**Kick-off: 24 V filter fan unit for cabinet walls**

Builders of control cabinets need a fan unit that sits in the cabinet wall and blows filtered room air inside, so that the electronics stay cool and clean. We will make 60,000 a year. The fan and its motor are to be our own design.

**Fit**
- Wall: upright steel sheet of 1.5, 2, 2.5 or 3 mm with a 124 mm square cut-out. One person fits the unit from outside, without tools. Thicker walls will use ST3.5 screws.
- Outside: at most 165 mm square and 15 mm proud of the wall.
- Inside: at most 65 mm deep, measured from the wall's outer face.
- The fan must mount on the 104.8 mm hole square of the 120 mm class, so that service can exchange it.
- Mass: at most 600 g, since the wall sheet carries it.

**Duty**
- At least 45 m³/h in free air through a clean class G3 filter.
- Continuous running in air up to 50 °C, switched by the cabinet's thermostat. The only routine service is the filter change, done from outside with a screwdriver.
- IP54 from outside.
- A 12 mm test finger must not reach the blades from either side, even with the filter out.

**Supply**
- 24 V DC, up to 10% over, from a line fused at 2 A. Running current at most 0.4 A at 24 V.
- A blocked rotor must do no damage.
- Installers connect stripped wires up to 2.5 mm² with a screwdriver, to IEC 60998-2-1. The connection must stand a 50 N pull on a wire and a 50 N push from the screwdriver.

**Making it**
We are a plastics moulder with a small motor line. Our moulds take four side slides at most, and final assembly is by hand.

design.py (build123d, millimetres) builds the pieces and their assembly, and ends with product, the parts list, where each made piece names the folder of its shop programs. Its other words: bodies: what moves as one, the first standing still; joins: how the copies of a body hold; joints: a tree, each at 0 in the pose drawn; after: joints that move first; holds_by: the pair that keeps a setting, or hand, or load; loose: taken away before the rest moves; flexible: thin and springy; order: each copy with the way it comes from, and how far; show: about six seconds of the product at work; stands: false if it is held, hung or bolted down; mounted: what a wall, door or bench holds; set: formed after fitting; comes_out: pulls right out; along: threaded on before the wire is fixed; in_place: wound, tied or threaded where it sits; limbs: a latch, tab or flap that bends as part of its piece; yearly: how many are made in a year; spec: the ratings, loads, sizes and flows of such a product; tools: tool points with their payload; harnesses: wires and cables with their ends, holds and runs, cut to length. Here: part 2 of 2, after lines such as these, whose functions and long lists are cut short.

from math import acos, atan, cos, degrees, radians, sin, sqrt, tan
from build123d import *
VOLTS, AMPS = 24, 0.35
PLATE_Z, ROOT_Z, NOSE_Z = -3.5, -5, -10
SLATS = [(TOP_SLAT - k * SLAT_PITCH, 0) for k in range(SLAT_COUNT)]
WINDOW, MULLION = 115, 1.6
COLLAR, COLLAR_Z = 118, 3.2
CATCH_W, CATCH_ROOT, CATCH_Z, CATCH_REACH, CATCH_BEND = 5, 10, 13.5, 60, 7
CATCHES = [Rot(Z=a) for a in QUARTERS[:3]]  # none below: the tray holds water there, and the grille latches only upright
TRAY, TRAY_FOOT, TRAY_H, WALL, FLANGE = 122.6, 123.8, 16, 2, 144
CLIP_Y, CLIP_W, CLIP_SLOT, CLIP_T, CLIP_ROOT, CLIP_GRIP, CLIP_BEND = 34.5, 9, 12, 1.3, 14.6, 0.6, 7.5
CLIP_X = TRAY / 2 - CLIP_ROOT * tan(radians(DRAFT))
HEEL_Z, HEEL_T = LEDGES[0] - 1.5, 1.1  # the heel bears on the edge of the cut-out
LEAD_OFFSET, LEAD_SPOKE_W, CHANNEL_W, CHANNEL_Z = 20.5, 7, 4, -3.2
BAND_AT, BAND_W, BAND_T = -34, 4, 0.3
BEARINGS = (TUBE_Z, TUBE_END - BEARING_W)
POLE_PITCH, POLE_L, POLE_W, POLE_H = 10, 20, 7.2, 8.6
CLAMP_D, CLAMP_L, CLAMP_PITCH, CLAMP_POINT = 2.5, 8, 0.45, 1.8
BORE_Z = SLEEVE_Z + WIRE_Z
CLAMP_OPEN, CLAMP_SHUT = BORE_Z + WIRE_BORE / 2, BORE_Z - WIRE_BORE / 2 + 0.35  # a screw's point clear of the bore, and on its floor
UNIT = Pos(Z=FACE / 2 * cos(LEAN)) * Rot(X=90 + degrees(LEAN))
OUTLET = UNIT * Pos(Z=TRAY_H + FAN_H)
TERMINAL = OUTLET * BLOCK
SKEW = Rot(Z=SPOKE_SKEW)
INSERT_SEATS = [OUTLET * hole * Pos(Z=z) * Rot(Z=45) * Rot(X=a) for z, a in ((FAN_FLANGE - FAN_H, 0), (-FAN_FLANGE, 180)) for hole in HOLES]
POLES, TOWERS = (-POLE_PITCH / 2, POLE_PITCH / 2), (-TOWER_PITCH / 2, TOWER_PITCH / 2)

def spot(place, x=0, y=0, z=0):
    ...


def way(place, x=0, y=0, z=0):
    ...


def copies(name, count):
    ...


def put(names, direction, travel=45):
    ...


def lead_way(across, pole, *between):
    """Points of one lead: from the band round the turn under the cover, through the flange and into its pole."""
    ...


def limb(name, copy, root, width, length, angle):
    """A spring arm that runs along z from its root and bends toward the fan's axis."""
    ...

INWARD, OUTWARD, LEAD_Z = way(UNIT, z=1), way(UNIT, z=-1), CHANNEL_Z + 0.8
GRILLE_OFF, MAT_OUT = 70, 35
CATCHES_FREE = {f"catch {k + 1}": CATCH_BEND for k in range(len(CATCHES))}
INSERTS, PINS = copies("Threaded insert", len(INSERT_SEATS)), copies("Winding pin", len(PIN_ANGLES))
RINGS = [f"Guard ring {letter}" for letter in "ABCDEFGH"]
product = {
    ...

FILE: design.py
    "joins": [
        ["Gasket-1", "Housing-1", "glue"], ["Lead band-1", "Fan frame-1", "glue"],
        ["Fan frame-1", "Bearing tube-1", "overmould"], ["Corner cover-1", "Fan frame-1", "snap"], ["Label-1", "Fan frame-1", "glue"],
        *[[name, "Fan frame-1", "press"] for name in INSERTS],  # knurled and set hot
        *[[name, "Bearing tube-1", "glue"] for name in copies("Bearing outer ring", 2)],  # retaining compound, which cures with the shaft in
        ["Stator core-1", "Bearing tube-1", "glue"],
        *[[name, "Board insulator-1", "press"] for name in PINS],
        *[[name, "Circuit board-1", "solder"] for name in PINS],
        *[[f"Coil pair-{k}", f"Winding pin-{k + end}", "solder"] for k in (1, 2) for end in (0, 2)],  # both starts, pins 1 and 2, are on plus
        ["Impeller-1", "Shaft-1", "overmould"], ["Magnet ring-1", "Rotor yoke-1", "glue"],
        ["Rotor yoke-1", "Impeller-1", "press"], ["Impeller-1", "Rotor yoke-1", "stake"],  # the fit centres, the studs hold and drive
        *[[f"{name}-1", rib_copy, "weld"] for name in RINGS for rib_copy in copies("Guard rib", 2)],  # resistance welds
    ],
    "joints": [
        {"name": "spin", "type": "hinge", "on": "frame", "moves": "rotor", "at": spot(OUTLET, z=BEARINGS[1]), "axis": INWARD},
        {"name": "grille off", "type": "slide", "on": "frame", "moves": "grille", "at": spot(UNIT), "axis": OUTWARD, "range": [0, GRILLE_OFF],
         "comes_out": True, "holds_by": ["Grille-1", "Housing-1"], "after": CATCHES_FREE},  # the pull itself cams the catches aside
        {"name": "mat out", "type": "slide", "on": "frame", "moves": "mat", "at": spot(UNIT), "axis": OUTWARD, "range": [0, MAT_OUT],
         "loose": True, "after": CATCHES_FREE | {"grille off": GRILLE_OFF}},
        *[{"name": f"{pole} clamp", "type": "screw", "on": "frame", "moves": f"{pole} screw", "at": spot(TERMINAL, TOWERS[1], y, POLE_H),
           "axis": way(TERMINAL, z=-1), "pitch": CLAMP_PITCH, "range": [0, round(360 * (CLAMP_OPEN - CLAMP_SHUT) / CLAMP_PITCH)]}
          for pole, y in zip(("plus", "minus"), POLES)],
    ],
    "limbs": [
        *[limb(f"catch {k + 1}", "Grille-1", side * Pos((WINDOW + COLLAR) / 4, 0, COLLAR_Z + 0.1), CATCH_W + 2, TRAY_H - COLLAR_Z, CATCH_BEND)
          for k, side in enumerate(CATCHES)],
        *[limb(f"wall clip {k + 1}", "Housing-1", Rot(Z=a) * Pos(CLIP_X - CLIP_T / 2, y, CLIP_ROOT - 0.1), CLIP_W + 1, HEEL_Z - CLIP_ROOT, CLIP_BEND)
          for k, (a, y) in enumerate((a, y) for a in (0, 180) for y in (-CLIP_Y, CLIP_Y))],
    ],
    "order": [
        {"put": ["Bearing tube-1"]},
        put(["Fan frame-1"], INWARD),  # moulded round the tube
        *[{"put": [name], "path": [way(seat, z=8), way(seat, x=20)]} for name, seat in zip(INSERTS, INSERT_SEATS)],  # drawn in on a hot mandrel
        put(["Bearing outer ring-1", "Bearing inner ring-1"], OUTWARD),
        put(["Bearing outer ring-2", "Bearing inner ring-2"], INWARD),
        {"group": "stator", "steps": [
            {"put": ["Stator core-1"]}, put(["Board insulator-1"], INWARD), put(["Insulator-1"], OUTWARD), put(PINS, INWARD),
            {"put": ["Coil pair-1"], "in_place": "wound"}, {"put": ["Coil pair-2"], "in_place": "wound"}, put(["Circuit board-1"], INWARD)]},
        put(["@stator"], OUTWARD),
        {"group": "rotor", "steps": [
            {"put": ["Shaft-1"]}, put(["Impeller-1"], OUTWARD),  # moulded round the shaft
            put(["Rotor yoke-1"], INWARD), put(["Magnet ring-1"], INWARD),  # then magnetised and balanced
            put(["Preload spring-1"], INWARD)]},
        put(["@rotor"], OUTWARD),
        {"put": ["Retaining ring-1"], "path": [way(OUTLET, x=-2.7), way(OUTLET, z=20)]},
        {"put": ["Lead band-1"], "in_place": "wound"},
        {"group": "terminal", "steps": [
            {"put": ["Terminal body-1"]}, put(copies("Terminal sleeve", 2), way(TERMINAL, x=1)),
            put(copies("Terminal screw", 4), way(TERMINAL, z=1))]},  # all four stay open until the leads are in
        put(["@terminal"], way(TERMINAL, z=1)),
        put(["Terminal fixing screw-1"], way(TERMINAL, z=1)),
        put(["Corner cover-1"], INWARD),
        put(["Label-1"], INWARD),
        {"group": "guard", "steps": [  # laid in one jig, welded at once and plated
            {"put": ["Guard rib-1"]}, put([f"{name}-1" for name in RINGS], OUTWARD), put(["Guard rib-2"], INWARD)]},
        put(["@guard"], INWARD),
        put(copies("Guard screw", 4), INWARD),
        {"group": "housing", "steps": [{"put": ["Housing-1"]}, put(["Gasket-1"], INWARD)]},
        put(["@housing"], OUTWARD),
        put(copies("Fan screw", 4), OUTWARD),
        put(["Filter mat-1"], OUTWARD),
        put(["Grille-1"], OUTWARD),
    ],
    "harnesses": [{
        "name": "Leads", "after": "Circuit board-1",  # soldered and trimmed on the loose stator, then led out through the window
        "ends": {"board": {"board": "Circuit board-1", "ref": "J1", "out": INWARD},
                 **{pole: {"on": on, "after": "Terminal fixing screw-1", "by": "ferrule",
                           "at": spot(TERMINAL, TOWERS[0] + CLAMP_POINT, y, BORE_Z - 0.7), "out": way(TERMINAL, x=-1)}
                    for pole, on, y in zip(("plus", "minus"), copies("Terminal sleeve", 2), POLES)}},
        "holds": {"band": {"by": "Lead band-1", "after": "Lead band-1", "at": spot(OUTLET * SKEW, BAND_AT, LEAD_OFFSET, LEAD_Z),
                           "along": way(OUTLET * SKEW, x=-1)}},
        "runs": [{"via": ["board", 28, spot(OUTLET * SKEW, -14, LEAD_OFFSET, LEAD_Z), "band"], "dressed": True},
                 {"via": ["band", 54, *lead_way(-0.75, POLES[0]), "plus"], "dressed": True},
                 {"via": ["band", 61, *lead_way(0.75, POLES[1], (-13.5, 1.5, -15)), "minus"], "dressed": True}],
        "wires": [["+24V", "board.1", "plus.1", "AWG24 red", AMPS], ["GND", "board.2", "minus.1", "AWG24 black", AMPS]]}],
    "show": [{"move": {"spin": 1080}, "seconds": 3.5, "steady": True},
             {"move": CATCHES_FREE, "seconds": 0.2}, {"move": {"grille off": GRILLE_OFF}, "seconds": 0.8},
             {"move": {"mat out": MAT_OUT}, "seconds": 0.5}, {"move": {"mat out": 0}, "seconds": 0.5},
             {"move": {"grille off": 0}, "seconds": 0.8}, {"move": dict.fromkeys(CATCHES_FREE, 0), "seconds": 0.2}],
    "spec": {"volts": VOLTS, "amps": AMPS, "watts": 8.4, "watts_lost": 3, "cooling": "AF", "grams": 483,
             "ip": "IP54",  # from outside the cabinet, mounted upright
             "mates": [["Housing-1", "cutout 124"], ["Fan frame-1", "holes 104.8"]],
             "swap": {"pull": OUTWARD, "grip": "Grille-1", "release": "catches", "live": False, "tools": True},
             "loads": [{"on": "Terminal body-1", "newtons": 50, "way": force, "at": spot(TERMINAL, TOWERS[1], POLES[0], BORE_Z)}
                       for force in (way(TERMINAL, z=-1), way(TERMINAL, x=1))],  # a screwdriver's push, a pull on a supply wire
             "flows": [{"of": "air", "in": spot(UNIT, 25, SLATS[8][0] - 2, NOSE_Z + 2), "out": spot(OUTLET, 0, -40, -1)}]},
    "stands": False,
    "mounted": ["Housing-1"],
}
